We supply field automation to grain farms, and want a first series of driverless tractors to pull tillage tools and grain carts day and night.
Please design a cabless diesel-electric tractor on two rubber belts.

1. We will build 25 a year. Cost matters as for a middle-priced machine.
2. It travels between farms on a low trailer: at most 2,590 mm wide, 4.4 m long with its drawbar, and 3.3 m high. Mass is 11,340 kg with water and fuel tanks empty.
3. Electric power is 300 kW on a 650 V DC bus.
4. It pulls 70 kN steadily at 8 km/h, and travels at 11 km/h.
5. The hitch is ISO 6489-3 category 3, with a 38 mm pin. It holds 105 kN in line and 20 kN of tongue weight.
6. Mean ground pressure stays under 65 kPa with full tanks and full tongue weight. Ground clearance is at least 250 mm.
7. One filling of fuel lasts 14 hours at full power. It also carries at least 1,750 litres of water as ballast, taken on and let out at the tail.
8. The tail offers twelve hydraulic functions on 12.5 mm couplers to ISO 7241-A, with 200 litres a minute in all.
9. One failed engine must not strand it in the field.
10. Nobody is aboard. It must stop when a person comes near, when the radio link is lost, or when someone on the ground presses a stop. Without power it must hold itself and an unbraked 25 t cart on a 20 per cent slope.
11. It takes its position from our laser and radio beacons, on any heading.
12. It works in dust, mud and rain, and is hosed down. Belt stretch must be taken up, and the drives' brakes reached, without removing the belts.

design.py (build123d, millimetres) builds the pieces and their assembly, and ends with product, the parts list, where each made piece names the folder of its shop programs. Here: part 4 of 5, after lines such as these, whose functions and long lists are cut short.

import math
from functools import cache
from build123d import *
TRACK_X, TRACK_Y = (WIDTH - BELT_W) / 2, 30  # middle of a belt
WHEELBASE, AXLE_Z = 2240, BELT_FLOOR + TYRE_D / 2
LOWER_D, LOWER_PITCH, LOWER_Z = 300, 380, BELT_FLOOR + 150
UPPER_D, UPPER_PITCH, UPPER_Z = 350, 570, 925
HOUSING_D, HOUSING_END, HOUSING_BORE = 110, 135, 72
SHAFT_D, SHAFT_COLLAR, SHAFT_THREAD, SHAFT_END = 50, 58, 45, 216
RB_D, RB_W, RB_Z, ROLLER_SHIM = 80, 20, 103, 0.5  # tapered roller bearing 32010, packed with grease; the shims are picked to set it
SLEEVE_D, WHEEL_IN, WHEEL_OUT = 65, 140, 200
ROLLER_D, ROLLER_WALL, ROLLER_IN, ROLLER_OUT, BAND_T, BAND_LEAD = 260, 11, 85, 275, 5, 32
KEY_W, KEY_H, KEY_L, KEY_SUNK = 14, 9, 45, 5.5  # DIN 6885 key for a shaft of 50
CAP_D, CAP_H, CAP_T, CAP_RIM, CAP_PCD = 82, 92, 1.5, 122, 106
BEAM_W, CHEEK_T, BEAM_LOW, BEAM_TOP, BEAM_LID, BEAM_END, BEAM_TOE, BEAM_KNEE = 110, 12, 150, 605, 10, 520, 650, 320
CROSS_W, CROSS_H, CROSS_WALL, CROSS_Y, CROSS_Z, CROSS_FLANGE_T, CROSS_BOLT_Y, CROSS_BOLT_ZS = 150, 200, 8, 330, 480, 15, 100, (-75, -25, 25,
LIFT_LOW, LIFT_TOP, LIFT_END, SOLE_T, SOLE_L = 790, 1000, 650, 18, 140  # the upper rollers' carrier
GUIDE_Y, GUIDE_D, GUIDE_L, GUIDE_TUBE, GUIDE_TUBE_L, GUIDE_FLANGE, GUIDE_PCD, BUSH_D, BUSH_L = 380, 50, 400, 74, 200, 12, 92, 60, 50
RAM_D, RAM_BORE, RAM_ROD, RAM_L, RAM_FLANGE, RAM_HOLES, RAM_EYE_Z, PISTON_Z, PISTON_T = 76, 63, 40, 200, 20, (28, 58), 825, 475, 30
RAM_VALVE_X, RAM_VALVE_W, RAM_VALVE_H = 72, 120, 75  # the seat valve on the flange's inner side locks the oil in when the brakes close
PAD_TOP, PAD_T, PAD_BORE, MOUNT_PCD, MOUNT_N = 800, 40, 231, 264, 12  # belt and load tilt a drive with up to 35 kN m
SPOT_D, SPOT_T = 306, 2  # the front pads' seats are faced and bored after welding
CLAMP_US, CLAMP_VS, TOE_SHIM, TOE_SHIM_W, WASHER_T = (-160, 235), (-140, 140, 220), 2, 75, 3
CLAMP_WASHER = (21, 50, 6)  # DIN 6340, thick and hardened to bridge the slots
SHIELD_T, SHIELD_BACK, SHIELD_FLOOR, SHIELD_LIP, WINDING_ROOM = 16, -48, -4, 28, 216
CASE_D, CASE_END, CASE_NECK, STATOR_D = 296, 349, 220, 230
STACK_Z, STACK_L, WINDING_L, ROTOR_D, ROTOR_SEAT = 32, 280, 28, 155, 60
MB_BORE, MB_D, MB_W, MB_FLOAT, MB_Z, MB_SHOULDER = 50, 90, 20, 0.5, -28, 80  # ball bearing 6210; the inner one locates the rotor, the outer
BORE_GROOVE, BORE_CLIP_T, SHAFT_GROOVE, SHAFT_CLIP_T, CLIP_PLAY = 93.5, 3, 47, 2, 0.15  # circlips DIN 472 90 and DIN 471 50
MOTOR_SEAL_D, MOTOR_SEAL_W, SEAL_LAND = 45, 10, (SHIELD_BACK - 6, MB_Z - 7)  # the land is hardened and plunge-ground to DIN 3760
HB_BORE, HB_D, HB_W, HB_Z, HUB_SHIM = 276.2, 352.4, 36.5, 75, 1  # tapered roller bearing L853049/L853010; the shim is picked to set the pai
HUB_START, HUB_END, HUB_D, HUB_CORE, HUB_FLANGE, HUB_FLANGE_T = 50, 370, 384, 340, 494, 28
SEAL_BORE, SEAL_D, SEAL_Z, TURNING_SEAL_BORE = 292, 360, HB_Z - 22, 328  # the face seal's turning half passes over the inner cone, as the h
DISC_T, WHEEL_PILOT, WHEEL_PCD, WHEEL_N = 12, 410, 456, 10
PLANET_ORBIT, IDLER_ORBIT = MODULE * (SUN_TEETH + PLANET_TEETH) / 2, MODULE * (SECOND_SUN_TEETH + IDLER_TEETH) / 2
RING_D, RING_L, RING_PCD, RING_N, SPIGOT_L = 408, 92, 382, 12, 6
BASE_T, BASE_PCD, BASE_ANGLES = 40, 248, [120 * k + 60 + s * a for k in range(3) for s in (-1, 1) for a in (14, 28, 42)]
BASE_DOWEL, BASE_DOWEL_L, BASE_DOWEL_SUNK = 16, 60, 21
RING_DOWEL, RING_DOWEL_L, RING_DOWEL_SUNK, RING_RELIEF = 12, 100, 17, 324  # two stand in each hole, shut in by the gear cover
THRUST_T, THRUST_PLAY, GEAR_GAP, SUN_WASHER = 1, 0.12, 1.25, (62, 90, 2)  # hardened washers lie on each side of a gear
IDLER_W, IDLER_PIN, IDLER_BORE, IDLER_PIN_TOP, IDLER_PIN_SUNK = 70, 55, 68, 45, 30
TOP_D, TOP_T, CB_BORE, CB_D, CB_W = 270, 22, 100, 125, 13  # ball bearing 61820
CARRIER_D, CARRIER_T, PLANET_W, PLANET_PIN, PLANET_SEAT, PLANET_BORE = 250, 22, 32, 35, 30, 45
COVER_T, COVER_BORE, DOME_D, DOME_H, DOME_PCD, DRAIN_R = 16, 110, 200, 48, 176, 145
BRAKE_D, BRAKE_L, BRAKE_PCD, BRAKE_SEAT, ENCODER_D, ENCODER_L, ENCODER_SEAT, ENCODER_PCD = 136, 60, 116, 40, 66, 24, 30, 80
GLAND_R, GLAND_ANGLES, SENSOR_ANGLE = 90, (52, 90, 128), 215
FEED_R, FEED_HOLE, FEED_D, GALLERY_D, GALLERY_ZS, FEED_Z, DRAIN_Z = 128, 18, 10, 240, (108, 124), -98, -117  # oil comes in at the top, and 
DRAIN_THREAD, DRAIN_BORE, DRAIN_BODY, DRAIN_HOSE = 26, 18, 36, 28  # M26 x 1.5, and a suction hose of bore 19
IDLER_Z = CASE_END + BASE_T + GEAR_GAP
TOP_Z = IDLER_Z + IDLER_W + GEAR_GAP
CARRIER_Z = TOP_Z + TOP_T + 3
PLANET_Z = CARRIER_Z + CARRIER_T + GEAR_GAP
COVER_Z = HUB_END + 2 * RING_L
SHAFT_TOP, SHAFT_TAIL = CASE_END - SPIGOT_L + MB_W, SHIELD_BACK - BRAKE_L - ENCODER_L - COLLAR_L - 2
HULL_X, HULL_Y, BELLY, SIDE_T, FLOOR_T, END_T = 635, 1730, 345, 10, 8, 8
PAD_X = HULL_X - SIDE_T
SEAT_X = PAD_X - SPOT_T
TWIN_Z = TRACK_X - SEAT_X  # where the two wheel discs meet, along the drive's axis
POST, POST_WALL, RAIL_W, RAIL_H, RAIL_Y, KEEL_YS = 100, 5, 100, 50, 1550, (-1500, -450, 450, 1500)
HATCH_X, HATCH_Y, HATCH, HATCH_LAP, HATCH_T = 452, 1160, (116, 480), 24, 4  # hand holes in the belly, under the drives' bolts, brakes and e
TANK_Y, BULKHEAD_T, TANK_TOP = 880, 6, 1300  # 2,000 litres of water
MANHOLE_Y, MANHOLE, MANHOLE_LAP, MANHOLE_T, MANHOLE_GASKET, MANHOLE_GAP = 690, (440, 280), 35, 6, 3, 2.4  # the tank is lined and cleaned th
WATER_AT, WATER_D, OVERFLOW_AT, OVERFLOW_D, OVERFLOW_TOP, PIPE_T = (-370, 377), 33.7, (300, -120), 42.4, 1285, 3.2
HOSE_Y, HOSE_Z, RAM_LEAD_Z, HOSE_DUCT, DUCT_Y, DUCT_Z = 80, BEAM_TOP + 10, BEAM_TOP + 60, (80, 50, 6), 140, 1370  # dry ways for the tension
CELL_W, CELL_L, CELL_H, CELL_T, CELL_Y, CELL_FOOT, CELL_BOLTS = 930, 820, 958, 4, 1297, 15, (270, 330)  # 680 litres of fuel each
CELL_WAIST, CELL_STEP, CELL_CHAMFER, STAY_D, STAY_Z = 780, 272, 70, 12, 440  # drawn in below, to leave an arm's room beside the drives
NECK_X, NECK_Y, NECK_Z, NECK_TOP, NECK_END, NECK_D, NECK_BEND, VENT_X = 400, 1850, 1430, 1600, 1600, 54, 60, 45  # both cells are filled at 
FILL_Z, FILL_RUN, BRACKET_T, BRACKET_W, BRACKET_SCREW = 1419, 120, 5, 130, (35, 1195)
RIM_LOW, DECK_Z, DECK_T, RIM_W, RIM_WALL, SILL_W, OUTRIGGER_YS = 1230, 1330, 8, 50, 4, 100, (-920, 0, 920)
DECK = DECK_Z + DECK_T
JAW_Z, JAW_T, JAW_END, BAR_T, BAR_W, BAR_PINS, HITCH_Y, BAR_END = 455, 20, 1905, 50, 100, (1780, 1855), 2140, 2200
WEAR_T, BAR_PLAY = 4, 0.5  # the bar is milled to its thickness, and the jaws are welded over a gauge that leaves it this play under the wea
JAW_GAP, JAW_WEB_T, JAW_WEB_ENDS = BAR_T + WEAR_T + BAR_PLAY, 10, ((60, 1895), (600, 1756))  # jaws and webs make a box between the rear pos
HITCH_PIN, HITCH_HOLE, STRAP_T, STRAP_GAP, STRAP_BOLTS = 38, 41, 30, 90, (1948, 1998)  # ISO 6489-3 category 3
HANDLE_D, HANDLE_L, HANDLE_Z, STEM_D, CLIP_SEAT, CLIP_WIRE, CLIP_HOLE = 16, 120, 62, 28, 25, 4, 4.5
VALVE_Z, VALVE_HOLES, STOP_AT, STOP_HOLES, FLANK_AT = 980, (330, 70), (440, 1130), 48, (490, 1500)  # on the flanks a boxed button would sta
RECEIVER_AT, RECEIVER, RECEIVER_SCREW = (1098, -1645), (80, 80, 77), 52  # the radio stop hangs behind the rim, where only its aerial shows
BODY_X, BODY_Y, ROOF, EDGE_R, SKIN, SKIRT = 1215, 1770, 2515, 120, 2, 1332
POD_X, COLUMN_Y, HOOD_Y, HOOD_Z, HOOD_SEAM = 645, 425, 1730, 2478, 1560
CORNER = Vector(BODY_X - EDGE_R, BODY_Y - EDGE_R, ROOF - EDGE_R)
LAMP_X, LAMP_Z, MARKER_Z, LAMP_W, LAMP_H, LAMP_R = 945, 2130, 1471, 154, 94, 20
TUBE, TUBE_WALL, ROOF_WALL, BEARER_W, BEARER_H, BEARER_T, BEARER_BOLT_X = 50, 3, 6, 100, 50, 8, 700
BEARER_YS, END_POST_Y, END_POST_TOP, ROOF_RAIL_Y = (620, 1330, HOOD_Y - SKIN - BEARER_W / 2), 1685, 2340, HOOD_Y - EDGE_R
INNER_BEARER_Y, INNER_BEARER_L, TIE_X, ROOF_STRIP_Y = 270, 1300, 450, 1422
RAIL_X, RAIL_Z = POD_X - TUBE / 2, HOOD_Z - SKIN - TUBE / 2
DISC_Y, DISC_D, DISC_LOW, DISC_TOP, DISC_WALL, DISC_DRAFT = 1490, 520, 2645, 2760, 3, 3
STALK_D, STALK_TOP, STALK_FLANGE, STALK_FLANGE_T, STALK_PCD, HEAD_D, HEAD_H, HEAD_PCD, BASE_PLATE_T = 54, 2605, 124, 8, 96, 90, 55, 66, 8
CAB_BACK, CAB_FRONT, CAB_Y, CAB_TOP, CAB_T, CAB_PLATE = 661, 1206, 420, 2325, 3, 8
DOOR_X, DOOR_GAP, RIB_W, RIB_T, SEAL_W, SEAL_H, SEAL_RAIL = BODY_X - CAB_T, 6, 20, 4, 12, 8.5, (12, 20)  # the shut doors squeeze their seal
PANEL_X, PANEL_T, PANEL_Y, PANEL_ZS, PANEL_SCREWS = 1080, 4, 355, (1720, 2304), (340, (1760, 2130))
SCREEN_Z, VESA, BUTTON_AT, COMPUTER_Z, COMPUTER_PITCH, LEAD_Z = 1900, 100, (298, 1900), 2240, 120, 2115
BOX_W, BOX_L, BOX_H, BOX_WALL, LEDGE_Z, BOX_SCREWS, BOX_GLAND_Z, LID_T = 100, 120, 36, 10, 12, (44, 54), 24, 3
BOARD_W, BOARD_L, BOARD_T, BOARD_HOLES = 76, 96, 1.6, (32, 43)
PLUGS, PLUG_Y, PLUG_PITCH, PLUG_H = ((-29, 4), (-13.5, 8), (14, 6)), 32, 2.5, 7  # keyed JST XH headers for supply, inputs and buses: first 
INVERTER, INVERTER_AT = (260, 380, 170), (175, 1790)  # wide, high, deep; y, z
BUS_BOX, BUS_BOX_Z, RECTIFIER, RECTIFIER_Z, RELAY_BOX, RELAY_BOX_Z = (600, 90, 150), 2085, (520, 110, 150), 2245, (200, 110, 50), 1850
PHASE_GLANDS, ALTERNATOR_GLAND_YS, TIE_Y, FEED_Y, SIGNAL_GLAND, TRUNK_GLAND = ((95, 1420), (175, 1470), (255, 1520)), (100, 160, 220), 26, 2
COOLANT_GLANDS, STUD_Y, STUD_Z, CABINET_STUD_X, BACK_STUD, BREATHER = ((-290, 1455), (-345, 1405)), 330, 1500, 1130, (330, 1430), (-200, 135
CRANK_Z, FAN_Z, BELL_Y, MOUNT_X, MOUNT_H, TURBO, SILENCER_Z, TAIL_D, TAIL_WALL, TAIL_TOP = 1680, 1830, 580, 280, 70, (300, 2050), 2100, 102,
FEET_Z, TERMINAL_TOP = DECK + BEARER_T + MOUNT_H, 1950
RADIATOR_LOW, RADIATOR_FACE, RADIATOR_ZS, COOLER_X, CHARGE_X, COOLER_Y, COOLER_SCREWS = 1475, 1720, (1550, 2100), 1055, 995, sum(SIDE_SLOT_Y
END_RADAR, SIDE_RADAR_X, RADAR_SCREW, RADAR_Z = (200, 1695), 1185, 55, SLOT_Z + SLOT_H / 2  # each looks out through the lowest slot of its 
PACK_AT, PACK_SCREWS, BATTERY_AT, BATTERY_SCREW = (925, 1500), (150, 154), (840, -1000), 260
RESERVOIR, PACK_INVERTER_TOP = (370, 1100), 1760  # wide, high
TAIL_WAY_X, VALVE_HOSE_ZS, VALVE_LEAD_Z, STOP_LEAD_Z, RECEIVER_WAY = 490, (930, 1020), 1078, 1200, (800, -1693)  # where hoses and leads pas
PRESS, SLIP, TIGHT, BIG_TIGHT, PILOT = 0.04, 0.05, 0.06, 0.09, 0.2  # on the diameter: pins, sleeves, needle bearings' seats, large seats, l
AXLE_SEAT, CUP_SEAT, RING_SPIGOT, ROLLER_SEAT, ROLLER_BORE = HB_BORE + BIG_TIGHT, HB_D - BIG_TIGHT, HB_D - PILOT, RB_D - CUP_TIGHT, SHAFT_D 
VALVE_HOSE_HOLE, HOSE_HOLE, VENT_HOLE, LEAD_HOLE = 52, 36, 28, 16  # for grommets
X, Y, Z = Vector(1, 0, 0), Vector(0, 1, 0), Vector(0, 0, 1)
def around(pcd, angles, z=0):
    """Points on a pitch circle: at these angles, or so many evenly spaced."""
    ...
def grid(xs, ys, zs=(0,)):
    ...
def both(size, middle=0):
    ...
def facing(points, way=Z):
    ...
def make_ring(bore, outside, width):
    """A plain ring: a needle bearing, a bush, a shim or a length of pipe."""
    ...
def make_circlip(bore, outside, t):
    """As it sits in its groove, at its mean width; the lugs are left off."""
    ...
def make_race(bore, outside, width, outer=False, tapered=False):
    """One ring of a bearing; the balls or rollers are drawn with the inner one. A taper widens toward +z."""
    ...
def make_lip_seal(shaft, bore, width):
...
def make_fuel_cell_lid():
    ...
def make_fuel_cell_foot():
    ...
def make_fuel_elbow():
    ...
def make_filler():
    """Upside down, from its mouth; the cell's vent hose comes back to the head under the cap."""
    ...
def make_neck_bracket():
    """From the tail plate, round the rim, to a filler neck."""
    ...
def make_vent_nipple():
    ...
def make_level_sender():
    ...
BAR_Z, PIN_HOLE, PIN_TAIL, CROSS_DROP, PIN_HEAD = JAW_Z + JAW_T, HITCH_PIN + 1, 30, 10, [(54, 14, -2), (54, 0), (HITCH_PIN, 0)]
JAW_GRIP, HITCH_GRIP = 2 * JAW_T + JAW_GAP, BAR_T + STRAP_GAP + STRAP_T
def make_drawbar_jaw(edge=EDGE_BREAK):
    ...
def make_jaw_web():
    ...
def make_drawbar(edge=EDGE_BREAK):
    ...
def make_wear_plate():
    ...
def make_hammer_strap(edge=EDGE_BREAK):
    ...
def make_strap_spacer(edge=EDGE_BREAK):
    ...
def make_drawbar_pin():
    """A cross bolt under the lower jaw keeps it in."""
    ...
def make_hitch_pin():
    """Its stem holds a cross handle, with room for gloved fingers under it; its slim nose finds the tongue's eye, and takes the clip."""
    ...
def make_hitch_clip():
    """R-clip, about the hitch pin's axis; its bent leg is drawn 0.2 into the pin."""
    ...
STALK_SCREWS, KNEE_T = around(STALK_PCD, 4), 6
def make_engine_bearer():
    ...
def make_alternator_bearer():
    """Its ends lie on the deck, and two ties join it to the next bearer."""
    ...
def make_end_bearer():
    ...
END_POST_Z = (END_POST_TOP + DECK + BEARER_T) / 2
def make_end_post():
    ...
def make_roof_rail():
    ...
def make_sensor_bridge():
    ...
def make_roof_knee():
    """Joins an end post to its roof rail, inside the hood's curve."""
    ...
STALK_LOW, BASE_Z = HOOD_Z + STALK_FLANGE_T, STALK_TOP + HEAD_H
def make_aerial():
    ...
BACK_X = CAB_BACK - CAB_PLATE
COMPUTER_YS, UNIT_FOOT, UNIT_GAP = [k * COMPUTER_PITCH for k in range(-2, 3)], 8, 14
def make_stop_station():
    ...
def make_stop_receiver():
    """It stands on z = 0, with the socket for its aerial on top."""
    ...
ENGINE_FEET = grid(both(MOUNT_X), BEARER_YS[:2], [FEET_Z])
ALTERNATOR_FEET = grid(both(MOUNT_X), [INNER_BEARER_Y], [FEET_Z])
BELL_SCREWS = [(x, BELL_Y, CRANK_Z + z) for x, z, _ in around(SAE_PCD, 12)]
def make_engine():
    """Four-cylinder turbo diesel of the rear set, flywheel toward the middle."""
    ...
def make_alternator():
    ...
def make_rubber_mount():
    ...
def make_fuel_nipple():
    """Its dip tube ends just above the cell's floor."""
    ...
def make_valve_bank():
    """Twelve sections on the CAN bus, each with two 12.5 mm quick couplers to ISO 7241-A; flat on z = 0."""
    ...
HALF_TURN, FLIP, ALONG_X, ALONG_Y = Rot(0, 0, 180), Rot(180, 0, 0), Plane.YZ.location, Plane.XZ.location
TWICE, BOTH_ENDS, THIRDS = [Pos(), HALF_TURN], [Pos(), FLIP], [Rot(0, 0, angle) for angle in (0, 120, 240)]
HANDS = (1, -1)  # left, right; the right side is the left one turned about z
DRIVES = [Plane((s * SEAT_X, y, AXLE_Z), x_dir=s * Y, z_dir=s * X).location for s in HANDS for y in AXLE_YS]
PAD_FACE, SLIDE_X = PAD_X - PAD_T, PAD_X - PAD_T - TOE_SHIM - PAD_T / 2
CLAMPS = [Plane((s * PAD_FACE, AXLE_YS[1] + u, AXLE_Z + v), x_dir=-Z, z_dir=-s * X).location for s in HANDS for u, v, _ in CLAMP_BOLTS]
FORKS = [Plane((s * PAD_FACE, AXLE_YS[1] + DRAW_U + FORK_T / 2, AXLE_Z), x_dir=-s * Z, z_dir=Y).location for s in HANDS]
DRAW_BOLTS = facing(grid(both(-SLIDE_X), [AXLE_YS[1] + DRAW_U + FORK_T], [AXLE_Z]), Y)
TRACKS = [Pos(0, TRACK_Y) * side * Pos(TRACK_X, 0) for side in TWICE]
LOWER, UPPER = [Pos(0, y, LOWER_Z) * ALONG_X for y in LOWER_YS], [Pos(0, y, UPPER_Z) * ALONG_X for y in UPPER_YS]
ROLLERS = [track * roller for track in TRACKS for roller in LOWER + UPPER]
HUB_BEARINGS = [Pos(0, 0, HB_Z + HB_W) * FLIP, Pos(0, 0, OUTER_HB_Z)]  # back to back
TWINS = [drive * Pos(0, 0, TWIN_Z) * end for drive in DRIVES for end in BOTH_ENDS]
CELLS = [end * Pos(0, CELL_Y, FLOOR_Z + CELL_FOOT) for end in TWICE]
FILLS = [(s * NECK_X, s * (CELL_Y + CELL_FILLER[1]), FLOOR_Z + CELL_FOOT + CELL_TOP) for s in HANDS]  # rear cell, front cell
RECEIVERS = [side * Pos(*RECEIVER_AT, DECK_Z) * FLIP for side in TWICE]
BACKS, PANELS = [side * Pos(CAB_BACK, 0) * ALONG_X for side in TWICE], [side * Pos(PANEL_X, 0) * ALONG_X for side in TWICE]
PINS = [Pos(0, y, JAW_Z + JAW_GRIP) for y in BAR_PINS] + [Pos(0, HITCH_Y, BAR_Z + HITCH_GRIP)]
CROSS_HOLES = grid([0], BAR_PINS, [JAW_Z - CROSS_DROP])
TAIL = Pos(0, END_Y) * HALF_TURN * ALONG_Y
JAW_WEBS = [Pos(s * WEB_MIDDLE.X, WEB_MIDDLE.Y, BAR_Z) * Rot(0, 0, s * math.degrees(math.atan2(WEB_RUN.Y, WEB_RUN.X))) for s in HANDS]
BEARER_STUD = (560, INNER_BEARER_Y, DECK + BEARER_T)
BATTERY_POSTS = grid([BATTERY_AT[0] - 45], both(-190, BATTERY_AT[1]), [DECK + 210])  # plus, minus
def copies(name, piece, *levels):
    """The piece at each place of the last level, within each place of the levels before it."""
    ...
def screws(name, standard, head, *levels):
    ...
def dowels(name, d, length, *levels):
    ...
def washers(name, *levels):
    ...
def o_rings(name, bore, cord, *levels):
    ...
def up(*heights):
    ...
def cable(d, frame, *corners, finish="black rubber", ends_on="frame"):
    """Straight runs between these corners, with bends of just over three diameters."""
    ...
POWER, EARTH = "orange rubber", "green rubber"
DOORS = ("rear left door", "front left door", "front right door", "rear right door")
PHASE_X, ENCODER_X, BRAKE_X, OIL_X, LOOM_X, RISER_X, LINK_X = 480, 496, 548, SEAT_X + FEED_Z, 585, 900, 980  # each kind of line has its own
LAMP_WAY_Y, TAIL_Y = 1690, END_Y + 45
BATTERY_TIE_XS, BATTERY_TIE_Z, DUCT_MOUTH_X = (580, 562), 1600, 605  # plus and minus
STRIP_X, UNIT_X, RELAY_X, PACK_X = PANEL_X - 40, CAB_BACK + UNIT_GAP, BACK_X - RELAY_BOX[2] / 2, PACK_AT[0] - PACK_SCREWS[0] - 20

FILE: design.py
def drive_lines(side, axle):
    """Three phases, the leads of winding sensors and encoder, two oil hoses and the brake hose of the drive at this y."""
    end, lines, inverter_low = math.copysign(1, axle), [], INVERTER_AT[1] - INVERTER[1] / 2
    for (u, v, _), (y, z) in zip(around(2 * GLAND_R, GLAND_ANGLES[::-1]), PHASE_GLANDS):
        lines.append(cable(19, side, (SEAT_X + STACK_Z - WINDING_L, axle + end * u, AXLE_Z + v), (PHASE_X, axle + end * u, AXLE_Z + v), (PHASE_X, axle + end * u, z), (PHASE_X, end * y, z),
                           (760, end * y, z), (760, end * y, inverter_low), finish=POWER))
    y, z = end * SIGNAL_GLAND[0], SIGNAL_GLAND[1]
    lines.append(cable(8, side, (ENCODER_X, axle + end * ENCODER_D / 2, AXLE_Z), (ENCODER_X, axle + end * 110, AXLE_Z), (ENCODER_X, axle + end * 110, z), (ENCODER_X, y, z), (RISER_X, y, z),
                       (RISER_X, end * 280, LEAD_Z), (STRIP_X, end * 280, LEAD_Z)))
    (u, v, _), turn = SENSOR_PORT[0], ENCODER_D / 2 / GLAND_R
    lines.append(cable(5, side, (SEAT_X + STACK_Z - WINDING_L, axle + u, AXLE_Z + v), (ENCODER_X, axle + u, AXLE_Z + v), (ENCODER_X, axle + turn * u, AXLE_Z + turn * v)))
    to_unit = lambda y, z: [(OIL_X, y, z), (OIL_X, -1450, z), (PACK_X, -1450, z)]
    lines.append(cable(16, side, (OIL_X, axle, AXLE_Z + FEED_R + 12), *to_unit(axle, 1660 + 60 * end)))
    x, y = SEAT_X + DRAIN_Z, end * (TANK_Y + 25)
    lines.append(cable(DRAIN_HOSE, side, (x, axle - end * DRAIN_BODY / 2, AXLE_Z - GLAND_R), (x, y, AXLE_Z - GLAND_R), *to_unit(y, 1660 + 20 * end)))
    x, y, z = SEAT_X + SHIELD_BACK - BRAKE_L + 8, end * (TANK_Y + 75), 1765 + 15 * end
    return lines + [cable(10, side, (x, axle - end * BRAKE_D / 2, AXLE_Z), (x - 6, axle - end * 100, AXLE_Z), (x - 6, y, AXLE_Z), (BRAKE_X, y, z), (BRAKE_X, -1500, z), (PACK_X, -1500, z))]

def cabinet_lines(side, panel):
    bus_low, bus_top, inverter_top = BUS_BOX_Z - BUS_BOX[1] / 2, BUS_BOX_Z + BUS_BOX[1] / 2, INVERTER_AT[1] + INVERTER[1] / 2
    inside = BOX_WALL - BOX_L / 2  # where a computer's lead parts for its three plugs
    lines = [cable(19, side, (150, y, 1820), (550, y, 1820), (550, y, RECTIFIER_Z), (UNIT_X, y, RECTIFIER_Z), finish=POWER) for y in ALTERNATOR_GLAND_YS]
    lines += [cable(19, side, (740, y, RECTIFIER_Z - RECTIFIER[1] / 2), (740, y, bus_top), finish=POWER) for y in both(60)]
    lines += [cable(19, side, (740, y, bus_low), (740, y, inverter_top), finish=POWER) for s in HANDS for y in both(40, s * INVERTER_AT[0])]
    across = lambda *corners: [*corners, *[(-x, y, z) for x, y, z in reversed(corners)]]  # through a duct to the other cabinet
    lines += [cable(19, side, *across((740, TIE_Y, bus_low), (740, TIE_Y, DUCT_Z)), finish=POWER)]
    lines += [cable(8, side, *across((STRIP_X, DUCT_Y, LEAD_Z), (LINK_X, DUCT_Y, LEAD_Z), (LINK_X, DUCT_Y, DUCT_Z)))]
    lines += [cable(19, side, (CAB_BACK + INVERTER[2] - 6, y, 1950), (RISER_X, y, 1950), (RISER_X, y, RECTIFIER_Z), (CAB_BACK + RECTIFIER[2], y, RECTIFIER_Z)) for y in both(230)]
    lines += [cable(19, side, (x, end * port, INVERTER_AT[1] - INVERTER[1] / 2), (x, end * port, z), *[(x, y, z)] * (end > 0), (560, y, z), (560, -700, z), (965, -700, z), (965, PACK_SCREWS[1] - 14 - PACK_AT[1], z))
              for port in [-COOLANT_GLANDS[0][0]] for end, x, (y, z) in zip((-1, 1), (740, 810), COOLANT_GLANDS)]
    lines += [cable(6, side, (CAB_BACK + INVERTER[2], y, 1917), (940, y, 1917), (940, y, LEAD_Z), (STRIP_X, y, LEAD_Z)) for y in both(INVERTER_AT[0])]
    lines += [cable(6, side, (CAB_BACK + BUS_BOX[2], 100, LEAD_Z), (STRIP_X, 100, LEAD_Z))]
    lines += [cable(12, side, (BACK_X - RELAY_BOX[2], 0, 1832), (560, 0, 1832), (560, *TRUNK_GLAND), (RISER_X, *TRUNK_GLAND), (RISER_X, 0, LEAD_Z), (STRIP_X, 0, LEAD_Z))]
    lines += [cable(6, panel, (y, COMPUTER_Z + inside, PANEL_T + BOX_GLAND_Z), (y, LEAD_Z, PANEL_T + BOX_GLAND_Z), (y, LEAD_Z, -10)) for y in COMPUTER_YS]
    lines += [cable(2, panel * Pos(y, COMPUTER_Z, PANEL_T), (0, inside, BOX_GLAND_Z), (x, -PLUG_Y, BOX_H - 5), (x, -PLUG_Y, LEDGE_Z + BOARD_T + PLUG_H))
              for y in COMPUTER_YS for x in (first + PLUG_PITCH * (pins - 1) / 2 for first, pins in PLUGS)]
    return lines + [cable(6, panel, (0, SCREEN_Z + 100, PANEL_T + 12), (0, SCREEN_Z + 100, -25), (0, LEAD_Z - 25, -25)), cable(6, panel, (*BUTTON_AT, -45), (*BUTTON_AT, -75), (240, LEAD_Z, -75), (240, LEAD_Z, -40))]


def pod_lines(side, hand):
    """What leaves one side's relay box, battery and oil unit, and the hoses of one generator set."""
    loom = lambda end, z, *corners, d=6: cable(d, side, (RELAY_X, end * RELAY_BOX[0] / 2, z), (RELAY_X, end * 150, z), (LOOM_X, end * 200, z), (LOOM_X, *corners[0][1:]), *corners)
    under = lambda y, z, *corners, d=6: cable(d, side, (RELAY_X, y, RELAY_BOX_Z - RELAY_BOX[1] / 2), (RELAY_X, y, z), (LOOM_X, math.copysign(160, y), z), (LOOM_X, corners[0][1], z), *corners)
    lamp, lines = BODY_Y - 45, []
    for end, cooler in zip(HANDS, (CHARGE_X, COOLER_X)):
        lines += [loom(end, 1890, (cooler - 115, end * COOLER_Y, 1890), d=10),
                  under(end * 60, 1690, *[(x, end * y, z) for x, y, z in ((SIDE_RADAR_X, 530, 1690), (SIDE_RADAR_X, 530, RADAR_Z), (SIDE_RADAR_X, COOLER_Y - 42, RADAR_Z))]),
                  cable(6, side, *[(x, end * y, z) for x, y, z in ((BODY_X - 45, *FLANK_AT), (SIDE_RADAR_X - 40, *FLANK_AT), (SIDE_RADAR_X - 40, FLANK_AT[0], RADAR_Z),
                                                                   (SIDE_RADAR_X - 40, COOLER_Y - 20, RADAR_Z), (SIDE_RADAR_X - 15, COOLER_Y - 20, RADAR_Z))]),  # from flank button to radar
                  loom(end, 1870, (700, end * 1420, 1870), (700, end * LAMP_WAY_Y, 1870), (LAMP_X, end * LAMP_WAY_Y, 1870), (LAMP_X, end * LAMP_WAY_Y, LAMP_Z), (LAMP_X, end * lamp, LAMP_Z)),
                  cable(6, side, (990, end * lamp, LAMP_Z), (990, end * LAMP_WAY_Y, LAMP_Z), (990, end * LAMP_WAY_Y, MARKER_Z), (990, end * lamp, MARKER_Z))]
    (x, plus, post), (_, minus, _) = BATTERY_POSTS
    terminal = post + 10
    lines += [*[loom(end, 1830, *[(u, end * v, z) for u, v, z in ((TAIL_WAY_X, 1518, 1830), (TAIL_WAY_X, 1518, STOP_LEAD_Z), (TAIL_WAY_X, TAIL_Y, STOP_LEAD_Z),
                                                                  (STOP_AT[0], TAIL_Y, STOP_LEAD_Z), (STOP_AT[0], TAIL_Y, STOP_AT[1] + 36))]) for end in HANDS],
              loom(-1, 1810, (PACK_X, -1410, 1810), d=14), loom(1, 1850, (170, 760, 1850), d=12),
              under(35, 1660, (LOOM_X, 1590, 1360), (END_RADAR[0], 1590, 1360), (END_RADAR[0], 1590, RADAR_Z), (END_RADAR[0], END_RADAR[1] - 15, RADAR_Z)),
              under(-35, 1660, (700, -1560, 1660), (700, RECEIVER_WAY[1], 1660), (*RECEIVER_WAY, 1660), (*RECEIVER_WAY, 1290), (1000, RECEIVER_AT[1], 1290), (RECEIVER_AT[0] - RECEIVER[0] / 2, RECEIVER_AT[1], 1290)),
              cable(12, side, (x, plus + 45, terminal - 10), (x, -700, terminal - 10), (x, -700, 1850), (LOOM_X, -700, 1850), (LOOM_X, -200, 1850), (RELAY_X, -150, 1850), (RELAY_X, -RELAY_BOX[0] / 2, 1850), finish="red rubber"),
              cable(12, side, (x, plus, terminal), (x, plus, 1930), (330, plus, 1930), (330, plus, 1640), (275, plus, 1640), finish="red rubber"), cable(12, side, (x, minus, terminal), (x, minus, 1930), (170, minus, 1930)),
              cable(8, side, (RELAY_X, 0, RELAY_BOX_Z + RELAY_BOX[1] / 2), (RELAY_X, 0, 2400), (560, 0, 2400), (560, DISC_Y, 2400), (0, DISC_Y, 2400), (0, DISC_Y, BASE_Z + BASE_PLATE_T + 12)),
              cable(3, side * Pos(0, DISC_Y, BASE_Z), (6.2, 0, BASE_PLATE_T + 12), (6.2, 0, -10), (8, 0, -13)),  # from the radio to the laser head
              under(-85, 1720, (700, -700, 1720), (700, minus, 1720), (700, minus, terminal - 10), (x - 9, minus, terminal - 10), d=12),
              *[cable(19, side, (UNIT_X, FEED_Y, z), (560, FEED_Y, z), *([(560, y, z), (800, y, z), (800, y, PACK_INVERTER_TOP)] if hand > 0 else [(560, PACK_AT[1], z), (PACK_X, PACK_AT[1], z)]), finish=POWER)
                for y, z in zip((880, 960), both(23, BUS_BOX_Z))],
              *[cable(19, side, (1040, -COOLER_Y - 372, z), (1040, PACK_SCREWS[1] - 14 - PACK_AT[1], z)) for z in (1450, 1800)],
              cable(8, side, *[(u, INNER_BEARER_Y, z) for u, z in ((BEARER_STUD[0] - 5, 1353), (356, 1353), (356, FEET_Z + 10), (MOUNT_X + 45, FEET_Z + 10))], finish=EARTH),
              cable(8, side, (BACK_X - 14, *BACK_STUD), (BEARER_STUD[0], *BACK_STUD), (*BEARER_STUD[:2], BEARER_STUD[2] + 14), finish=EARTH),
              cable(6, side, (TRACK_X - RAM_VALVE_X, hand * HOSE_Y, RAM_LEAD_Z),
                    *[(HOSE_X + 12, y, z) for y, z in ((hand * HOSE_Y, RAM_LEAD_Z), (hand * HOSE_Y, LID_TOP + 16), (-1395, LID_TOP + 16), (-1395, 1450))], (PACK_X, -1395, 1450)),
              cable(10, side, (TRACK_X - RAM_VALVE_X, hand * HOSE_Y, HOSE_Z), (HOSE_X, hand * HOSE_Y, HOSE_Z), (HOSE_X, hand * HOSE_Y, LID_TOP + 16), (HOSE_X, -1420, LID_TOP + 16), (HOSE_X, -1420, 1450), (PACK_X, -1420, 1450)),
              cable(50, side, (TURBO[0] + 110, 1090, TURBO[1] - 30), (640, 1090, TURBO[1] - 30), (840, 1230, 2260), (CHARGE_X - 55, 1230, 2260)),
              cable(50, side, (CHARGE_X - 55, 760, 2270), (-205, 760, 2270), (-205, 760, 2105)), cable(40, side, (-100, 1390, 2070), (-330, 1530, 2170)), cable(40, side, (-120, 1400, 1610), (-400, 1530, 1520))]
    lid, (u, v) = FLOOR_Z + CELL_FOOT + CELL_TOP, CELL_SENDER
    lines += [cable(5, side, (u, CELL_Y + v, lid + 24), (u, CELL_Y + v, 1800), (-300, CELL_Y + v, 1800))]
    lines += [cable(12, side, (u, CELL_Y + v, lid + 28), (u, CELL_Y + v, 1740)) for u, v in CELL_PORTS]
    return lines + (hydraulic_lines(loom, under) if hand > 0 else [cable(32, side, (PACK_X, 1420, 1700), (480, 1420, 1700), (330, 1360, 1700), (170, 1360, 1700)),
                                                                   cable(32, side, (PACK_X, 1590, 1700), (720, 1590, 1700), (630, 1632, 1700), (POD_X - TUBE, 1632, 1700))])


def hydraulic_lines(loom, under):
    """Pressure and return hose, of bore 25 and 32, to the valves; the hoses of the cooler; and the leads of valves and pump."""
    wall, y = PACK_AT[0] - RESERVOIR[0] / 2, END_Y + 145
    lines = [cable(d, Pos(), (wall, way, 1700), (TAIL_WAY_X, way, 1700), (TAIL_WAY_X, way, z), (TAIL_WAY_X, y, z), (VALVE_HOLES[0] - 18, y, z)) for d, way, z in zip((38, 42), (1410, 1462), VALVE_HOSE_ZS)]
    lines += [cable(32, Pos(), (1078, COOLER_Y + 320, z), (1078, PACK_AT[1] - PACK_SCREWS[1] + 14, z)) for z in (1620, 2050)]
    valves = [(TAIL_WAY_X, 1500, 1810), *[(x, y, VALVE_LEAD_Z) for x, y in ((TAIL_WAY_X, 1500), (TAIL_WAY_X, TAIL_Y + 22), (380, TAIL_Y + 22), (320, TAIL_Y + 3), (267, TAIL_Y + 3))]]
    return lines + [loom(1, 1810, *valves, d=12), under(85, 1720, (PACK_AT[0] - 190, 1040, 1720))]


def battery_ties():
    """Plus, from fuse to fuse, and minus join the two batteries; they cross in the front duct, one on each side of its link."""
    (x, plus, z), (_, minus, _) = BATTERY_POSTS
    lines, starts = [], ([(x - 14, plus + 30, z), (x - 90, plus + 30, z)], [(x, minus + 9, z), (x, minus + 60, z)])
    for start, way, y, finish in zip(starts, BATTERY_TIE_XS, both(16, -DUCT_Y), ("red rubber", "black rubber")):
        half = lambda y: [*start, (way, start[-1][1], BATTERY_TIE_Z), (way, y, BATTERY_TIE_Z), (DUCT_MOUTH_X, y, DUCT_Z)]
        lines.append(cable(12, Pos(), *half(y), *[(-u, -v, w) for u, v, w in reversed(half(-y))], finish=finish))
    return lines


def fill_lines():
    """From each neck at the tail, a hose lies on the bearers and leads to its cell; the vent hose comes back beside it."""
    lines = []
    for s, (x, y, z) in zip(HANDS, FILLS):
        vent, falling = x + s * VENT_X, lambda x: [(x, 1520, NECK_Z), (x, 1420, FILL_Z)]
        lines += [cable(60, Pos(), (x, NECK_END, NECK_Z), *falling(x), (x, y + FILL_RUN, FILL_Z)),
                  cable(22, Pos(), (vent, NECK_Y, NECK_TOP), (vent, NECK_Y, NECK_Z), *falling(vent), *[(vent, s * (CELL_Y + CELL_VENT[1]), height) for height in (FILL_Z, z + 18)])]
    return lines


def all_lines():
    straps = [cable(4, side, *[(x, s * y, z) for x, y, z in ((CABINET_STUD_X, CAB_Y - CAB_T - 14, STUD_Z), (CABINET_STUD_X, STUD_Y, STUD_Z), (CABINET_STUD_X, STUD_Y, STUD_Z - 100), (1170, STUD_Y, STUD_Z - 100),
                                                             (1170, STUD_Y, STUD_Z), (DOOR_X - 14, STUD_Y, STUD_Z))], finish=EARTH, ends_on=door)
              for door, (side, s) in zip(DOORS, [(side, s) for side in TWICE for s in HANDS])]
    return straps + fill_lines() + battery_ties() + [line for hand, side, panel in zip(HANDS, TWICE, PANELS)
            for line in [*[l for axle in both(WHEELBASE / 2, hand * TRACK_Y) for l in drive_lines(side, axle)], *cabinet_lines(side, panel), *pod_lines(side, hand)]]


if __name__ == "__main__":
    assembly = Compound(children=[
        *copies("Hull floor", make_hull_floor(), up(BELLY)),  # Hull floor
        *copies("Hull side", make_hull_side(), grid((PAD_X, -HULL_X), [0])),  # Hull side
        *copies("Nose plate", make_nose_plate(), [HALF_TURN], [(0, END_Y, 0)]),  # Nose plate
        *copies("Tail plate", make_tail_plate(), [(0, END_Y, 0)]),  # Tail plate
        *copies("Tail grommet", make_grommet(VALVE_HOSE_HOLE, END_T, 43), [(0, END_Y - END_T, 0)], facing(TAIL_HOSES, Y)),  # Tail grommet
        *copies("Stop gland", make_gland(16, 9, 19, 25), TWICE, [(0, END_Y, 0)], facing(STOP_LEADS, Y)),  # Stop gland
        *copies("Valve gland", make_gland(20, 13, 24, 28), [(0, END_Y, 0)], facing(VALVE_LEAD, Y)),  # Valve gland
        *copies("Side grommet", make_grommet(HOSE_HOLE, SIDE_T, 12), [facing([(s * PAD_X, HOSE_Y, HOSE_Z)], s * X)[0] for s in HANDS]),  # Side grommet
        *copies("Ram lead grommet", make_grommet(LEAD_HOLE, SIDE_T, 7), [facing([(s * PAD_X, HOSE_Y, RAM_LEAD_Z)], s * X)[0] for s in HANDS]),  # Ram lead grommet
        *copies("Hull post", make_tube("Hull post"), TWICE, grid(both(PAD_X - POST / 2), [HULL_Y - POST / 2], [(FLOOR_Z + RIM_LOW) / 2])),  # Hull post
        *copies("Belly rail", make_tube("Belly rail"), TWICE, [Pos(HULL_X - RAIL_W / 2, 0, BELLY - RAIL_H / 2) * ALONG_Y]),  # Belly rail
        *copies("Belly cross member", make_tube("Belly cross member"), grid([0], KEEL_YS, [BELLY - RAIL_H / 2]), [ALONG_X]),  # Belly cross member
        *copies("Cross beam", make_tube("Cross beam"), grid([0], both(CROSS_Y, TRACK_Y), [CROSS_Z]), [ALONG_X]),  # Cross beam
        *copies("Cross flange", make_cross_flange(), TRACKS, grid([-BEAM_W / 2], both(CROSS_Y), [CROSS_Z])),  # Cross flange
        *copies("Front drive pad", make_front_drive_pad(), grid((PAD_X, PAD_T - PAD_X), AXLE_YS[:1], [AXLE_Z]), [ALONG_X]),  # Front drive pad
        *copies("Rear drive pad", make_rear_drive_pad(), grid((PAD_X, PAD_T - PAD_X), AXLE_YS[1:], [AXLE_Z]), [ALONG_X]),  # Rear drive pad
        *copies("Slide plate", make_slide_plate(), grid(both(-SLIDE_X, PAD_T / 2), AXLE_YS[1:], [AXLE_Z]), [ALONG_X]),  # Slide plate
        *copies("Toe shim", make_toe_shim(), CLAMPS),  # Toe shim
        *copies("Clamp washer", make_ring(*CLAMP_WASHER), CLAMPS, up(TOE_SHIM + PAD_T)),  # Clamp washer
        *screws("Clamp bolt", "ISO4017 M20x80", Z, CLAMPS, up(TOE_SHIM + PAD_T + CLAMP_WASHER[2])),  # Clamp bolt
        *copies("Draw fork", make_draw_fork(), FORKS),  # Draw fork
        *washers("Draw washer", DRAW_BOLTS),  # Draw washer
        *screws("Draw bolt", "ISO4017 M20x130", Z, DRAW_BOLTS, up(WASHER_T)),  # Draw bolt
        *copies("Drive spacer", make_drive_spacer(), DRIVES[1::2]),  # Drive spacer
        *copies("Drive hatch", make_drive_hatch(), HATCH_AT, up(BELLY)),  # Drive hatch
        *screws("Hatch screw", "ISO7380 M8x12", -Z, HATCH_AT, HATCH_SCREWS, up(BELLY - HATCH_T)),  # Hatch screw
        *copies("Manhole gasket", make_manhole_gasket(), MANHOLE_AT, up(BELLY)),  # Manhole gasket
        *copies("Manhole cover", make_manhole_cover(), MANHOLE_AT, up(BELLY - MANHOLE_GAP)),  # Manhole cover
        *screws("Manhole screw", "ISO4017 M8x20", -Z, MANHOLE_AT, MANHOLE_SCREWS, up(BELLY - MANHOLE_GAP - MANHOLE_T)),  # Manhole screw
        *copies("Rear tank bulkhead", make_rear_tank_bulkhead(), [(0, TANK_Y, 0)]),  # Rear tank bulkhead
        *copies("Water tank bulkhead", make_water_tank_bulkhead(), [HALF_TURN], [(0, TANK_Y, 0)]),  # Water tank bulkhead
        *copies("Water tank baffle", make_water_tank_baffle()),  # Water tank baffle
        *copies("Water tank lid", make_water_tank_lid(), up(TANK_TOP)),  # Water tank lid
        *copies("Hose duct", make_hose_duct(), [Pos(s * (PAD_X - HOSE_DUCT[1]), HOSE_Y, (FLOOR_Z + TANK_TOP) / 2) * Rot(0, 0, -90 * s) for s in HANDS]),  # Hose duct
        *copies("Cable duct", make_tube("Cable duct"), grid([0], (0, *both(DUCT_Y)), [LID_TOP + TUBES["Cable duct"][1] / 2]), [ALONG_X]),  # Cable duct
        *copies("Overflow pipe", make_overflow_pipe(), [(*OVERFLOW_AT, BELLY)]),  # Overflow pipe
        *copies("Water pipe", make_water_pipe(), facing([(WATER_AT[0], END_Y, WATER_AT[1])], -Y)),  # Water pipe
        *copies("Water coupling", make_water_coupling(), facing([(WATER_AT[0], END_Y, WATER_AT[1])], Y)),  # Water coupling
        *copies("Sill", make_sill(), TWICE, [Pos(HULL_X + SILL_W / 2, 0, RIM_LOW + RIM_H / 2) * ALONG_Y]),  # Sill
        *copies("Side rim", make_tube("Side rim"), TWICE, [Pos(RIM_X - RIM_W / 2, 0, RIM_LOW + RIM_H / 2) * ALONG_Y]),  # Side rim
        *copies("End rim", make_tube("End rim"), TWICE, [Pos(0, RIM_Y - RIM_W / 2, RIM_LOW + RIM_H / 2) * ALONG_X]),  # End rim
        *copies("Rim corner", make_rim_corner(), TWICE, [Pos(CORNER.X, s * CORNER.Y, RIM_LOW) * Rot(0, 0, 45 * s - 45) for s in HANDS]),  # Rim corner
        *copies("Outrigger", make_tube("Outrigger"), TWICE, grid([(RIM_X - RIM_W + HULL_X + SILL_W) / 2], OUTRIGGER_YS, [RIM_LOW + RIM_H / 2]), [ALONG_X]),  # Outrigger
        *copies("Deck plate", make_deck_plate(), TWICE, up(DECK_Z)),  # Deck plate
        *copies("Deck grommet", make_grommet(HOSE_HOLE, DECK_T, 12), TWICE, [(*RECEIVER_WAY, DECK_Z)]),  # Deck grommet
        *copies("Stop receiver", make_stop_receiver(), RECEIVERS),  # Stop receiver
        *screws("Receiver screw", "ISO4762 M6x12", Z, RECEIVERS, RECEIVER_SCREWS, up(4)),  # Receiver screw
        *copies("Receiver aerial", make_aerial(), RECEIVERS, up(RECEIVER[2])),  # Receiver aerial
        *copies("Fuel cell shell", make_fuel_cell_shell(), CELLS),  # Fuel cell shell
        *copies("Fuel cell end", make_fuel_cell_end(), CELLS, grid([0], both(CELL_L / 2 - CELL_T / 2))),  # Fuel cell end
        *copies("Fuel cell baffle", make_fuel_cell_baffle(), CELLS),  # Fuel cell baffle
        *copies("Fuel cell lid", make_fuel_cell_lid(), CELLS, up(CELL_H)),  # Fuel cell lid
        *copies("Fuel cell foot", make_fuel_cell_foot(), CELLS, grid(both(CELL_BOLTS[0]), [0])),  # Fuel cell foot
        *copies("Cell stay", make_cell_stay(), CELLS, up(STAY_Z), [ALONG_Y]),  # Cell stay
        *copies("Cell plug", make_screw_plug(), CELLS, facing(grid(both(CELL_BOLTS[0]), [0], [-CELL_FOOT]), -Z)),  # Cell plug
        *copies("Fuel elbow", make_fuel_elbow(), FILLS),  # Fuel elbow
        *copies("Vent nipple", make_vent_nipple(), CELLS, [(*CELL_VENT, CELL_TOP)]),  # Vent nipple
        *copies("Level sender", make_level_sender(), CELLS, [(*CELL_SENDER, CELL_TOP)]),  # Level sender
        *copies("Neck bracket", make_neck_bracket(), grid(both(NECK_X), [0])),  # Neck bracket
        *screws("Neck screw", "ISO4762 M8x12", Y, NECK_SCREWS, [(0, BRACKET_T, 0)]),  # Neck screw
        *copies("Neck grommet", make_grommet(VENT_HOLE, BRACKET_T, 22.5), facing(grid(both(NECK_X + VENT_X), [BODY_Y], [NECK_Z]), Y)),  # Neck grommet
        *copies("Fuel filler", make_filler(), grid(both(NECK_X), [NECK_Y], [NECK_TOP]), [FLIP]),  # Fuel filler
        *copies("Fuel nipple", make_fuel_nipple(), CELLS, [(*port, CELL_TOP) for port in CELL_PORTS]),  # Fuel nipple
        *screws("Cell bolt", "ISO4017 M12x20", -Z, CELLS, CELL_SCREWS, up(-CELL_FOOT - FLOOR_T)),  # Cell bolt
        *copies("Drawbar jaw", make_drawbar_jaw(), up(JAW_Z, JAW_Z + JAW_GRIP - JAW_T)),  # Drawbar jaw
        *copies("Jaw web", make_jaw_web(), JAW_WEBS),  # Jaw web
        *copies("Drawbar", make_drawbar(), up(BAR_Z)),  # Drawbar
        *copies("Wear plate", make_wear_plate(), up(BAR_Z + JAW_GAP - WEAR_T)),  # Wear plate
        *copies("Strap spacer", make_strap_spacer(), up(BAR_Z + BAR_T)),  # Strap spacer
        *copies("Hammer strap", make_hammer_strap(), up(BAR_Z + BAR_T + STRAP_GAP)),  # Hammer strap
        *screws("Strap bolt", "ISO4017 M20x160", Z, grid([0], STRAP_BOLTS, [BAR_Z + HITCH_GRIP])),  # Strap bolt
        *copies("Drawbar pin", make_drawbar_pin(), PINS[:2]),  # Drawbar pin
        *copies("Hitch pin", make_hitch_pin(), PINS[2:]),  # Hitch pin
        *dowels("Pin handle", HANDLE_D, HANDLE_L, PINS[2:], [(-HANDLE_L / 2, 0, HANDLE_Z)], [ALONG_X]),  # Pin handle
        *copies("Hitch clip", make_hitch_clip(), [(0, HITCH_Y, BAR_Z - CROSS_DROP)]),  # Hitch clip
        *screws("Cross bolt", "ISO4017 M8x50", X, CROSS_HOLES, [(HITCH_PIN / 2, 0, 0)]),  # Cross bolt
        *copies("Cross nut", make_nut(8), CROSS_HOLES, facing([(-HITCH_PIN / 2, 0, 0)], -X)),  # Cross nut
        *copies("Valve bank", make_valve_bank(), [TAIL], [(0, VALVE_Z, 0)]),  # Valve bank
        *screws("Valve screw", "ISO4762 M8x16", Y, VALVE_SCREWS, [(0, 8, 0)]),  # Valve screw
        *copies("Stop station", make_stop_station(), TWICE, [TAIL], grid(both(STOP_AT[0]), [STOP_AT[1]])),  # Stop station
        *screws("Station screw", "ISO4762 M6x12", Y, TWICE, STOP_SCREWS, [(0, 4, 0)]),  # Station screw
        *copies("Axle case", make_axle_case(), DRIVES),  # Axle case
        *screws("Drive bolt", "ISO4762 M20x80", -Z, DRIVES[::2], around(MOUNT_PCD, MOUNT_N, 2 * SPOT_T - PAD_T)),  # Drive bolt
        *screws("Rear drive bolt", "ISO4762 M20x120", -Z, DRIVES[1::2], around(MOUNT_PCD, MOUNT_N, -2 * PAD_T)),  # Rear drive bolt
        *copies("End shield", make_end_shield(), DRIVES),  # End shield
        *screws("Shield screw", "ISO4762 M8x20", -Z, DRIVES, around(MOUNT_PCD, SHIELD_SCREWS, 9)),  # Shield screw
        *o_rings("Shield O-ring", 225, 3, DRIVES, up(21)),  # Shield O-ring
        *copies("Shaft seal", make_lip_seal(MOTOR_SEAL_D, MB_D, MOTOR_SEAL_W), DRIVES, up(SHIELD_BACK + MOTOR_SEAL_W), [FLIP]),  # Shaft seal
        *copies("Bore circlip", make_circlip(83, BORE_GROOVE, BORE_CLIP_T), DRIVES, up(MB_Z - BORE_CLIP_T)),  # Bore circlip
        *copies("Shaft circlip", make_circlip(SHAFT_GROOVE, 57, SHAFT_CLIP_T), DRIVES, up(MB_Z - SHAFT_CLIP_T)),  # Shaft circlip
        *copies("Motor gland", make_gland(32, 20, 36, 30), DRIVES, facing(around(2 * GLAND_R, GLAND_ANGLES, SHIELD_BACK), -Z)),  # Motor gland
        *copies("Sensor gland", make_gland(16, 9, 19, 25), DRIVES, facing(SENSOR_PORT, -Z)),  # Sensor gland
        *copies("Drain banjo", make_drain_banjo(), DRIVES, facing(DRAIN_PORT, -Z)),  # Drain banjo
        *copies("Feed banjo", make_feed_banjo(), DRIVES, facing(FEED_PORT, -Z)),  # Feed banjo
        *copies("Stator", make_stator(), DRIVES),  # Stator
        *copies("Rotor", make_rotor(), DRIVES),  # Rotor
        *copies("Rotor shaft", make_rotor_shaft(), DRIVES),  # Rotor shaft
        *copies("Rotor key", make_key(18, 11, 100), DRIVES, [(ROTOR_SEAT / 2 - 7, 0, ROTOR_KEY_Z)]),  # Rotor key
        *copies("Brake key", make_key(12, 8, 45), DRIVES, [(BRAKE_SEAT / 2 - 5, 0, BRAKE_KEY_Z)]),  # Brake key
        *copies("Motor bearing inner ring", make_race(MB_BORE, MB_D, MB_W), DRIVES, up(MB_Z, SHAFT_TOP - MB_W)),  # Motor bearing inner ring
        *copies("Motor bearing outer ring", make_race(MB_BORE, MB_D, MB_W, outer=True), DRIVES, up(MB_Z, SHAFT_TOP - MB_W)),  # Motor bearing outer ring
        *copies("Brake housing", make_brake_housing(), DRIVES, up(SHIELD_BACK)),  # Brake housing
        *copies("Brake discs", make_brake_discs(), DRIVES, up(SHIELD_BACK)),  # Brake discs
        *screws("Brake screw", "ISO4762 M8x75", -Z, DRIVES, around(BRAKE_PCD, 4, SHIELD_BACK - BRAKE_L)),  # Brake screw
        *copies("Encoder body", make_encoder_body(), DRIVES, up(SHIELD_BACK - BRAKE_L)),  # Encoder body
        *copies("Encoder hub", make_encoder_hub(), DRIVES, up(SHIELD_BACK - BRAKE_L)),  # Encoder hub
        *screws("Collar screw", "ISO4026 M4x6", X, DRIVES, up(SHIELD_BACK - BRAKE_L), SET_SCREW, [(-SLIP / 2, 0, 0)]),  # Collar screw
        *screws("Encoder screw", "ISO4762 M4x8", -Z, DRIVES, around(ENCODER_PCD, (0, 180), SHIELD_BACK - BRAKE_L - 4)),  # Encoder screw
        *copies("Fixed face seal", make_ring(SEAL_BORE - BIG_TIGHT, SEAL_D - 10, 9.9), DRIVES, up(SEAL_Z)),  # Fixed face seal
        *copies("Turning face seal", make_ring(TURNING_SEAL_BORE, SEAL_D + BIG_TIGHT, 10), DRIVES, up(SEAL_Z + 10)),  # Turning face seal

        *copies("Hub bearing cone", make_race(HB_BORE, HB_D, HB_W, tapered=True), DRIVES, HUB_BEARINGS),  # Hub bearing cone
        *copies("Hub bearing cup", make_race(HB_BORE, HB_D, HB_W, outer=True, tapered=True), DRIVES, HUB_BEARINGS),  # Hub bearing cup
        *copies("Hub", make_hub(), DRIVES),  # Hub
        *copies("Hub shim", make_ring(HB_BORE + 0.5, CASE_D, HUB_SHIM), DRIVES, up(CASE_END - HUB_SHIM)),  # Hub shim
        *copies("Fixed carrier", make_fixed_carrier(), DRIVES, up(CASE_END)),  # Fixed carrier
        *dowels("Carrier dowel", BASE_DOWEL, BASE_DOWEL_L, DRIVES, BASE_DOWELS, up(CASE_END - BASE_DOWEL_SUNK)),  # Carrier dowel
        *screws("Carrier screw", "ISO4762 M12x50", Z, DRIVES, around(BASE_PCD, BASE_ANGLES, CASE_END + BASE_T - 13)),  # Carrier screw
        *copies("Idler pin", make_idler_pin(), DRIVES, THIRDS, [(IDLER_ORBIT, 0, CASE_END + BASE_T - IDLER_PIN_SUNK)]),  # Idler pin
        *copies("Idler bearing", make_ring(IDLER_PIN, IDLER_BORE, IDLER_W), DRIVES, THIRDS, [(IDLER_ORBIT, 0, IDLER_Z)]),  # Idler bearing
        *copies("Idler", make_idler(), DRIVES, THIRDS, [(IDLER_ORBIT, 0, IDLER_Z)]),  # Idler
        *copies("Idler washer", make_ring(IDLER_PIN + 0.4, 78, THRUST_T), DRIVES, THIRDS, grid([IDLER_ORBIT], [0], (IDLER_Z - THRUST_PLAY - THRUST_T, IDLER_Z + IDLER_W + THRUST_PLAY))),  # Idler washer
        *copies("Sun washer", make_ring(*SUN_WASHER), DRIVES, up(CASE_END + BASE_T + THRUST_T - SUN_WASHER[2])),  # Sun washer
        *copies("Carrier plate", make_carrier_plate(), DRIVES, up(TOP_Z)),  # Carrier plate
        *copies("Carrier bearing inner ring", make_race(CB_BORE, CB_D, CB_W), DRIVES, up(TOP_Z + TOP_T - CB_W)),  # Carrier bearing inner ring
        *copies("Carrier bearing outer ring", make_race(CB_BORE, CB_D, CB_W, outer=True), DRIVES, up(TOP_Z + TOP_T - CB_W)),  # Carrier bearing outer ring
        *copies("Second sun", make_second_sun(), DRIVES, [Pos(0, 0, IDLER_Z) * Rot(0, 0, SUN_PHASE)]),  # Second sun
        *copies("Planet carrier", make_planet_carrier(), DRIVES, up(CARRIER_Z)),  # Planet carrier
        *copies("Planet pin", make_planet_pin(), DRIVES, THIRDS, [(PLANET_ORBIT, 0, CARRIER_Z)]),  # Planet pin
        *copies("Planet bearing", make_ring(PLANET_PIN, PLANET_BORE, PLANET_W - 2), DRIVES, THIRDS, [(PLANET_ORBIT, 0, PLANET_Z + 1)]),  # Planet bearing
        *copies("Planet", make_planet(), DRIVES, THIRDS, [(PLANET_ORBIT, 0, PLANET_Z)]),  # Planet
        *copies("Planet washer", make_ring(PLANET_PIN + 0.4, 52, THRUST_T), DRIVES, THIRDS, grid([PLANET_ORBIT], [0], (PLANET_Z - THRUST_PLAY - THRUST_T, PLANET_Z + PLANET_W + THRUST_PLAY))),  # Planet washer
        *copies("Quill washer", make_ring(PLANET_PIN + 0.4, 52, THRUST_T), DRIVES, up(PLANET_Z - THRUST_PLAY - THRUST_T)),  # Quill washer
        *copies("Sun quill", make_sun_quill(), DRIVES, up(PLANET_Z)),  # Sun quill
        *copies("Ring gear", make_ring_gear(), DRIVES, up(HUB_END, HUB_END + RING_L)),  # Ring gear
        *dowels("Ring dowel", RING_DOWEL, RING_DOWEL_L, DRIVES, RING_DOWELS, up(HUB_END - RING_DOWEL_SUNK), up(0, RING_DOWEL_L)),  # Ring dowel
        *o_rings("Ring O-ring", 353, 3, DRIVES, up(HUB_END, HUB_END + RING_L, COVER_Z), up(-1.15)),  # Ring O-ring
        *copies("Gear cover", make_gear_cover(), DRIVES, up(COVER_Z)),  # Gear cover
        *screws("Cover screw", "ISO4762 M12x220", Z, DRIVES, around(RING_PCD, RING_N, COVER_Z + COVER_T)),  # Cover screw
        *copies("Drive cap", make_drive_cap(), DRIVES, up(COVER_Z + COVER_T)),  # Drive cap
        *o_rings("Cap O-ring", 105, 3, DRIVES, up(COVER_Z + COVER_T - 7)),  # Cap O-ring
        *screws("Cap screw", "ISO4762 M8x20", Z, DRIVES, around(DOME_PCD, 6, COVER_Z + COVER_T + 12)),  # Cap screw
        *copies("Oil plug", make_screw_plug(), DRIVES, up(COVER_Z + COVER_T + DOME_H)),  # Oil plug
        *copies("Drain plug", make_screw_plug(), DRIVES, [(DRAIN_R, 0, COVER_Z + COVER_T)]),  # Drain plug
        *copies("Wheel", make_wheel(), TWINS),  # Wheel
        *copies("Tyre", make_tyre(), TWINS),  # Tyre
        *screws("Wheel bolt", "ISO4017 M20x50", Z, DRIVES, around(WHEEL_PCD, WHEEL_N, TWIN_Z + DISC_T)),  # Wheel bolt
        *copies("Belt", make_belt(), grid(both(-TRACK_X), [TRACK_Y])),  # Belt
        *copies("Beam cheek", make_beam_cheek(), TRACKS, [(CHEEK_X, 0, 0)]),  # Beam cheek
        *copies("Inner beam cheek", make_inner_beam_cheek(), TRACKS, [(-BEAM_W / 2, 0, 0)]),  # Inner beam cheek
        *copies("Beam lid", make_beam_lid(), TRACKS),  # Beam lid
        *screws("Beam bolt", "ISO4762 M12x30", -X, TRACKS, grid([-BEAM_W / 2 - CROSS_FLANGE_T], both(CROSS_Y), [CROSS_Z]), CROSS_BOLTS),  # Beam bolt
        *copies("Guide tube", make_guide_tube(), TRACKS, grid([0], both(GUIDE_Y), [BEAM_TOP])),  # Guide tube
        *copies("Guide bush", make_ring(GUIDE_D + 0.1, BUSH_D + PRESS, BUSH_L), TRACKS, grid([0], both(GUIDE_Y), [BEAM_TOP + GUIDE_FLANGE]), up(-BUSH_L - 8, -GUIDE_TUBE_L)),  # Guide bush
        *copies("Rod wiper", make_lip_seal(GUIDE_D, BUSH_D, 7), TRACKS, grid([0], both(GUIDE_Y), [BEAM_TOP + GUIDE_FLANGE - 1]), [FLIP]),  # Rod wiper
        *screws("Guide screw", "ISO4762 M8x25", Z, TRACKS, grid([0], both(GUIDE_Y), [BEAM_TOP + GUIDE_FLANGE]), GUIDE_SCREWS),  # Guide screw
        *copies("Ram barrel", make_ram_barrel(), TRACKS, up(BEAM_TOP)),  # Ram barrel
        *copies("Ram rod", make_ram_rod(), TRACKS, up(BEAM_TOP)),  # Ram rod
        *screws("Ram screw", "ISO4762 M10x30", Z, TRACKS, up(BEAM_TOP + RAM_FLANGE), RAM_SCREWS),  # Ram screw
        *screws("Ram bolt", "ISO4017 M20x140", X, TRACKS, [(BEAM_W / 2, 0, RAM_EYE_Z)]),  # Ram bolt
        *copies("Ram nut", make_nut(20), TRACKS, facing([(-BEAM_W / 2, 0, RAM_EYE_Z)], -X)),  # Ram nut
        *copies("Carrier cheek", make_carrier_cheek(), TRACKS, grid((-BEAM_W / 2, CHEEK_X), [0])),  # Carrier cheek
        *copies("Carrier sole", make_carrier_sole(), TRACKS, grid([0], both(GUIDE_Y), [LIFT_LOW])),  # Carrier sole
        *copies("Guide rod", make_guide_rod(), TRACKS, grid([0], both(GUIDE_Y), [LIFT_LOW - SOLE_T])),  # Guide rod
        *screws("Rod screw", "ISO4762 M16x50", Z, TRACKS, grid([0], both(GUIDE_Y), [LIFT_LOW])),  # Rod screw
        *copies("Roller housing", make_roller_housing(), ROLLERS),  # Roller housing
        *copies("Roller shaft", make_roller_shaft(), ROLLERS),  # Roller shaft
        *copies("Roller shim", make_ring(ROLLER_BORE, SHAFT_COLLAR, ROLLER_SHIM), ROLLERS, BOTH_ENDS, up(RB_Z - ROLLER_SHIM)),  # Roller shim
        *copies("Roller bearing cone", make_race(SHAFT_D, RB_D, RB_W, tapered=True), ROLLERS, BOTH_ENDS, up(RB_Z)),  # Roller bearing cone
        *copies("Roller bearing cup", make_race(SHAFT_D, RB_D, RB_W, outer=True, tapered=True), ROLLERS, BOTH_ENDS, up(RB_Z)),  # Roller bearing cup
        *copies("Seal sleeve", make_seal_sleeve(), ROLLERS, BOTH_ENDS, up(RB_Z + RB_W)),  # Seal sleeve
        *copies("Roller seal", make_lip_seal(SLEEVE_D, RB_D, 8), ROLLERS, BOTH_ENDS, up(HOUSING_END - 9)),  # Roller seal
        *copies("Roller key", make_key(KEY_W, KEY_H, KEY_L), ROLLERS, BOTH_ENDS, [(SHAFT_D / 2 - KEY_SUNK, 0, ROLLER_KEY_Z)]),  # Roller key
        *copies("Roller wheel", make_roller_wheel(), ROLLERS, BOTH_ENDS),  # Roller wheel
        *copies("Lower tyre band", make_tyre_band(), TRACKS, LOWER, BOTH_ENDS, up(ROLLER_IN)),  # Lower tyre band
        *copies("Upper tyre band", make_tyre_band(), TRACKS, UPPER, BOTH_ENDS, up(ROLLER_IN)),  # Upper tyre band
        *copies("Lower roller tyre", make_roller_tyre(LOWER_D), TRACKS, LOWER, BOTH_ENDS),  # Lower roller tyre
        *copies("Upper roller tyre", make_roller_tyre(UPPER_D), TRACKS, UPPER, BOTH_ENDS),  # Upper roller tyre
        *copies("Ring nut", make_ring_nut(), ROLLERS, BOTH_ENDS, up(WHEEL_OUT)),  # Ring nut
        *copies("Hub cap", make_hub_cap(), ROLLERS, up(WHEEL_OUT)),  # Hub cap
        *screws("Hub cap screw", "ISO4762 M6x12", Z, ROLLERS, around(CAP_PCD, 3, WHEEL_OUT + CAP_T)),  # Hub cap screw
        *copies("Engine bearer", make_engine_bearer(), TWICE, grid([0], BEARER_YS[:2], [DECK]), [ALONG_X]),  # Engine bearer
        *copies("End bearer", make_end_bearer(), TWICE, [Pos(0, BEARER_YS[2], DECK) * ALONG_X]),  # End bearer
        *copies("Alternator bearer", make_alternator_bearer(), TWICE, [Pos(0, INNER_BEARER_Y, DECK) * ALONG_X]),  # Alternator bearer
        *copies("Bearer tie", make_tube("Bearer tie"), TWICE, grid(both(TIE_X), [(INNER_BEARER_Y + BEARER_YS[0]) / 2], [DECK + TUBE / 2]), [ALONG_Y]),  # Bearer tie
        *copies("Bearer stud", make_earth_stud(), TWICE, [BEARER_STUD]),  # Bearer stud
        *screws("Bearer bolt", "ISO4017 M12x25", Z, TWICE, grid(both(BEARER_BOLT_X), BEARER_YS, [DECK + BEARER_T])),  # Bearer bolt
        *copies("Body post", make_tube("Body post"), TWICE, grid(both(RAIL_X), BEARER_YS[:2], [DECK + BEARER_T + TUBES["Body post"][3] / 2])),  # Body post
        *copies("End post", make_end_post(), TWICE, [Pos(-RAIL_X, END_POST_Y, END_POST_Z) * HALF_TURN, Pos(RAIL_X, END_POST_Y, END_POST_Z)]),  # End post
        *copies("Roof knee", make_roof_knee(), TWICE, grid(both(POD_X - TUBE - KNEE_T / 2), [0])),  # Roof knee
        *copies("Roof rail", make_roof_rail(), TWICE, [Pos(RAIL_X, 0, RAIL_Z) * ALONG_Y]),  # Roof rail
        *copies("Roof bridge", make_tube("Roof bridge"), TWICE, [Pos(0, COLUMN_Y + 25, RAIL_Z) * ALONG_X]),  # Roof bridge
        *copies("Sensor bridge", make_sensor_bridge(), TWICE, [Pos(0, DISC_Y, RAIL_Z) * ALONG_X]),  # Sensor bridge
        *copies("Engine mount", make_rubber_mount(), TWICE, ENGINE_FEET + ALTERNATOR_FEET, up(-MOUNT_H)),  # Engine mount
        *screws("Mount stud", "ISO4017 M12x25", -Z, TWICE, ENGINE_FEET + ALTERNATOR_FEET, up(-MOUNT_H - BEARER_T)),  # Mount stud
        *screws("Engine bolt", "ISO4762 M12x40", Z, TWICE, ENGINE_FEET + ALTERNATOR_FEET, up(20)),  # Engine bolt
        *copies("Engine", make_engine(), TWICE),  # Engine
        *copies("Alternator", make_alternator(), TWICE),  # Alternator
        *screws("Bell screw", "ISO4762 M10x35", -Y, TWICE, BELL_SCREWS, [(0, -15, 0)]),  # Bell screw
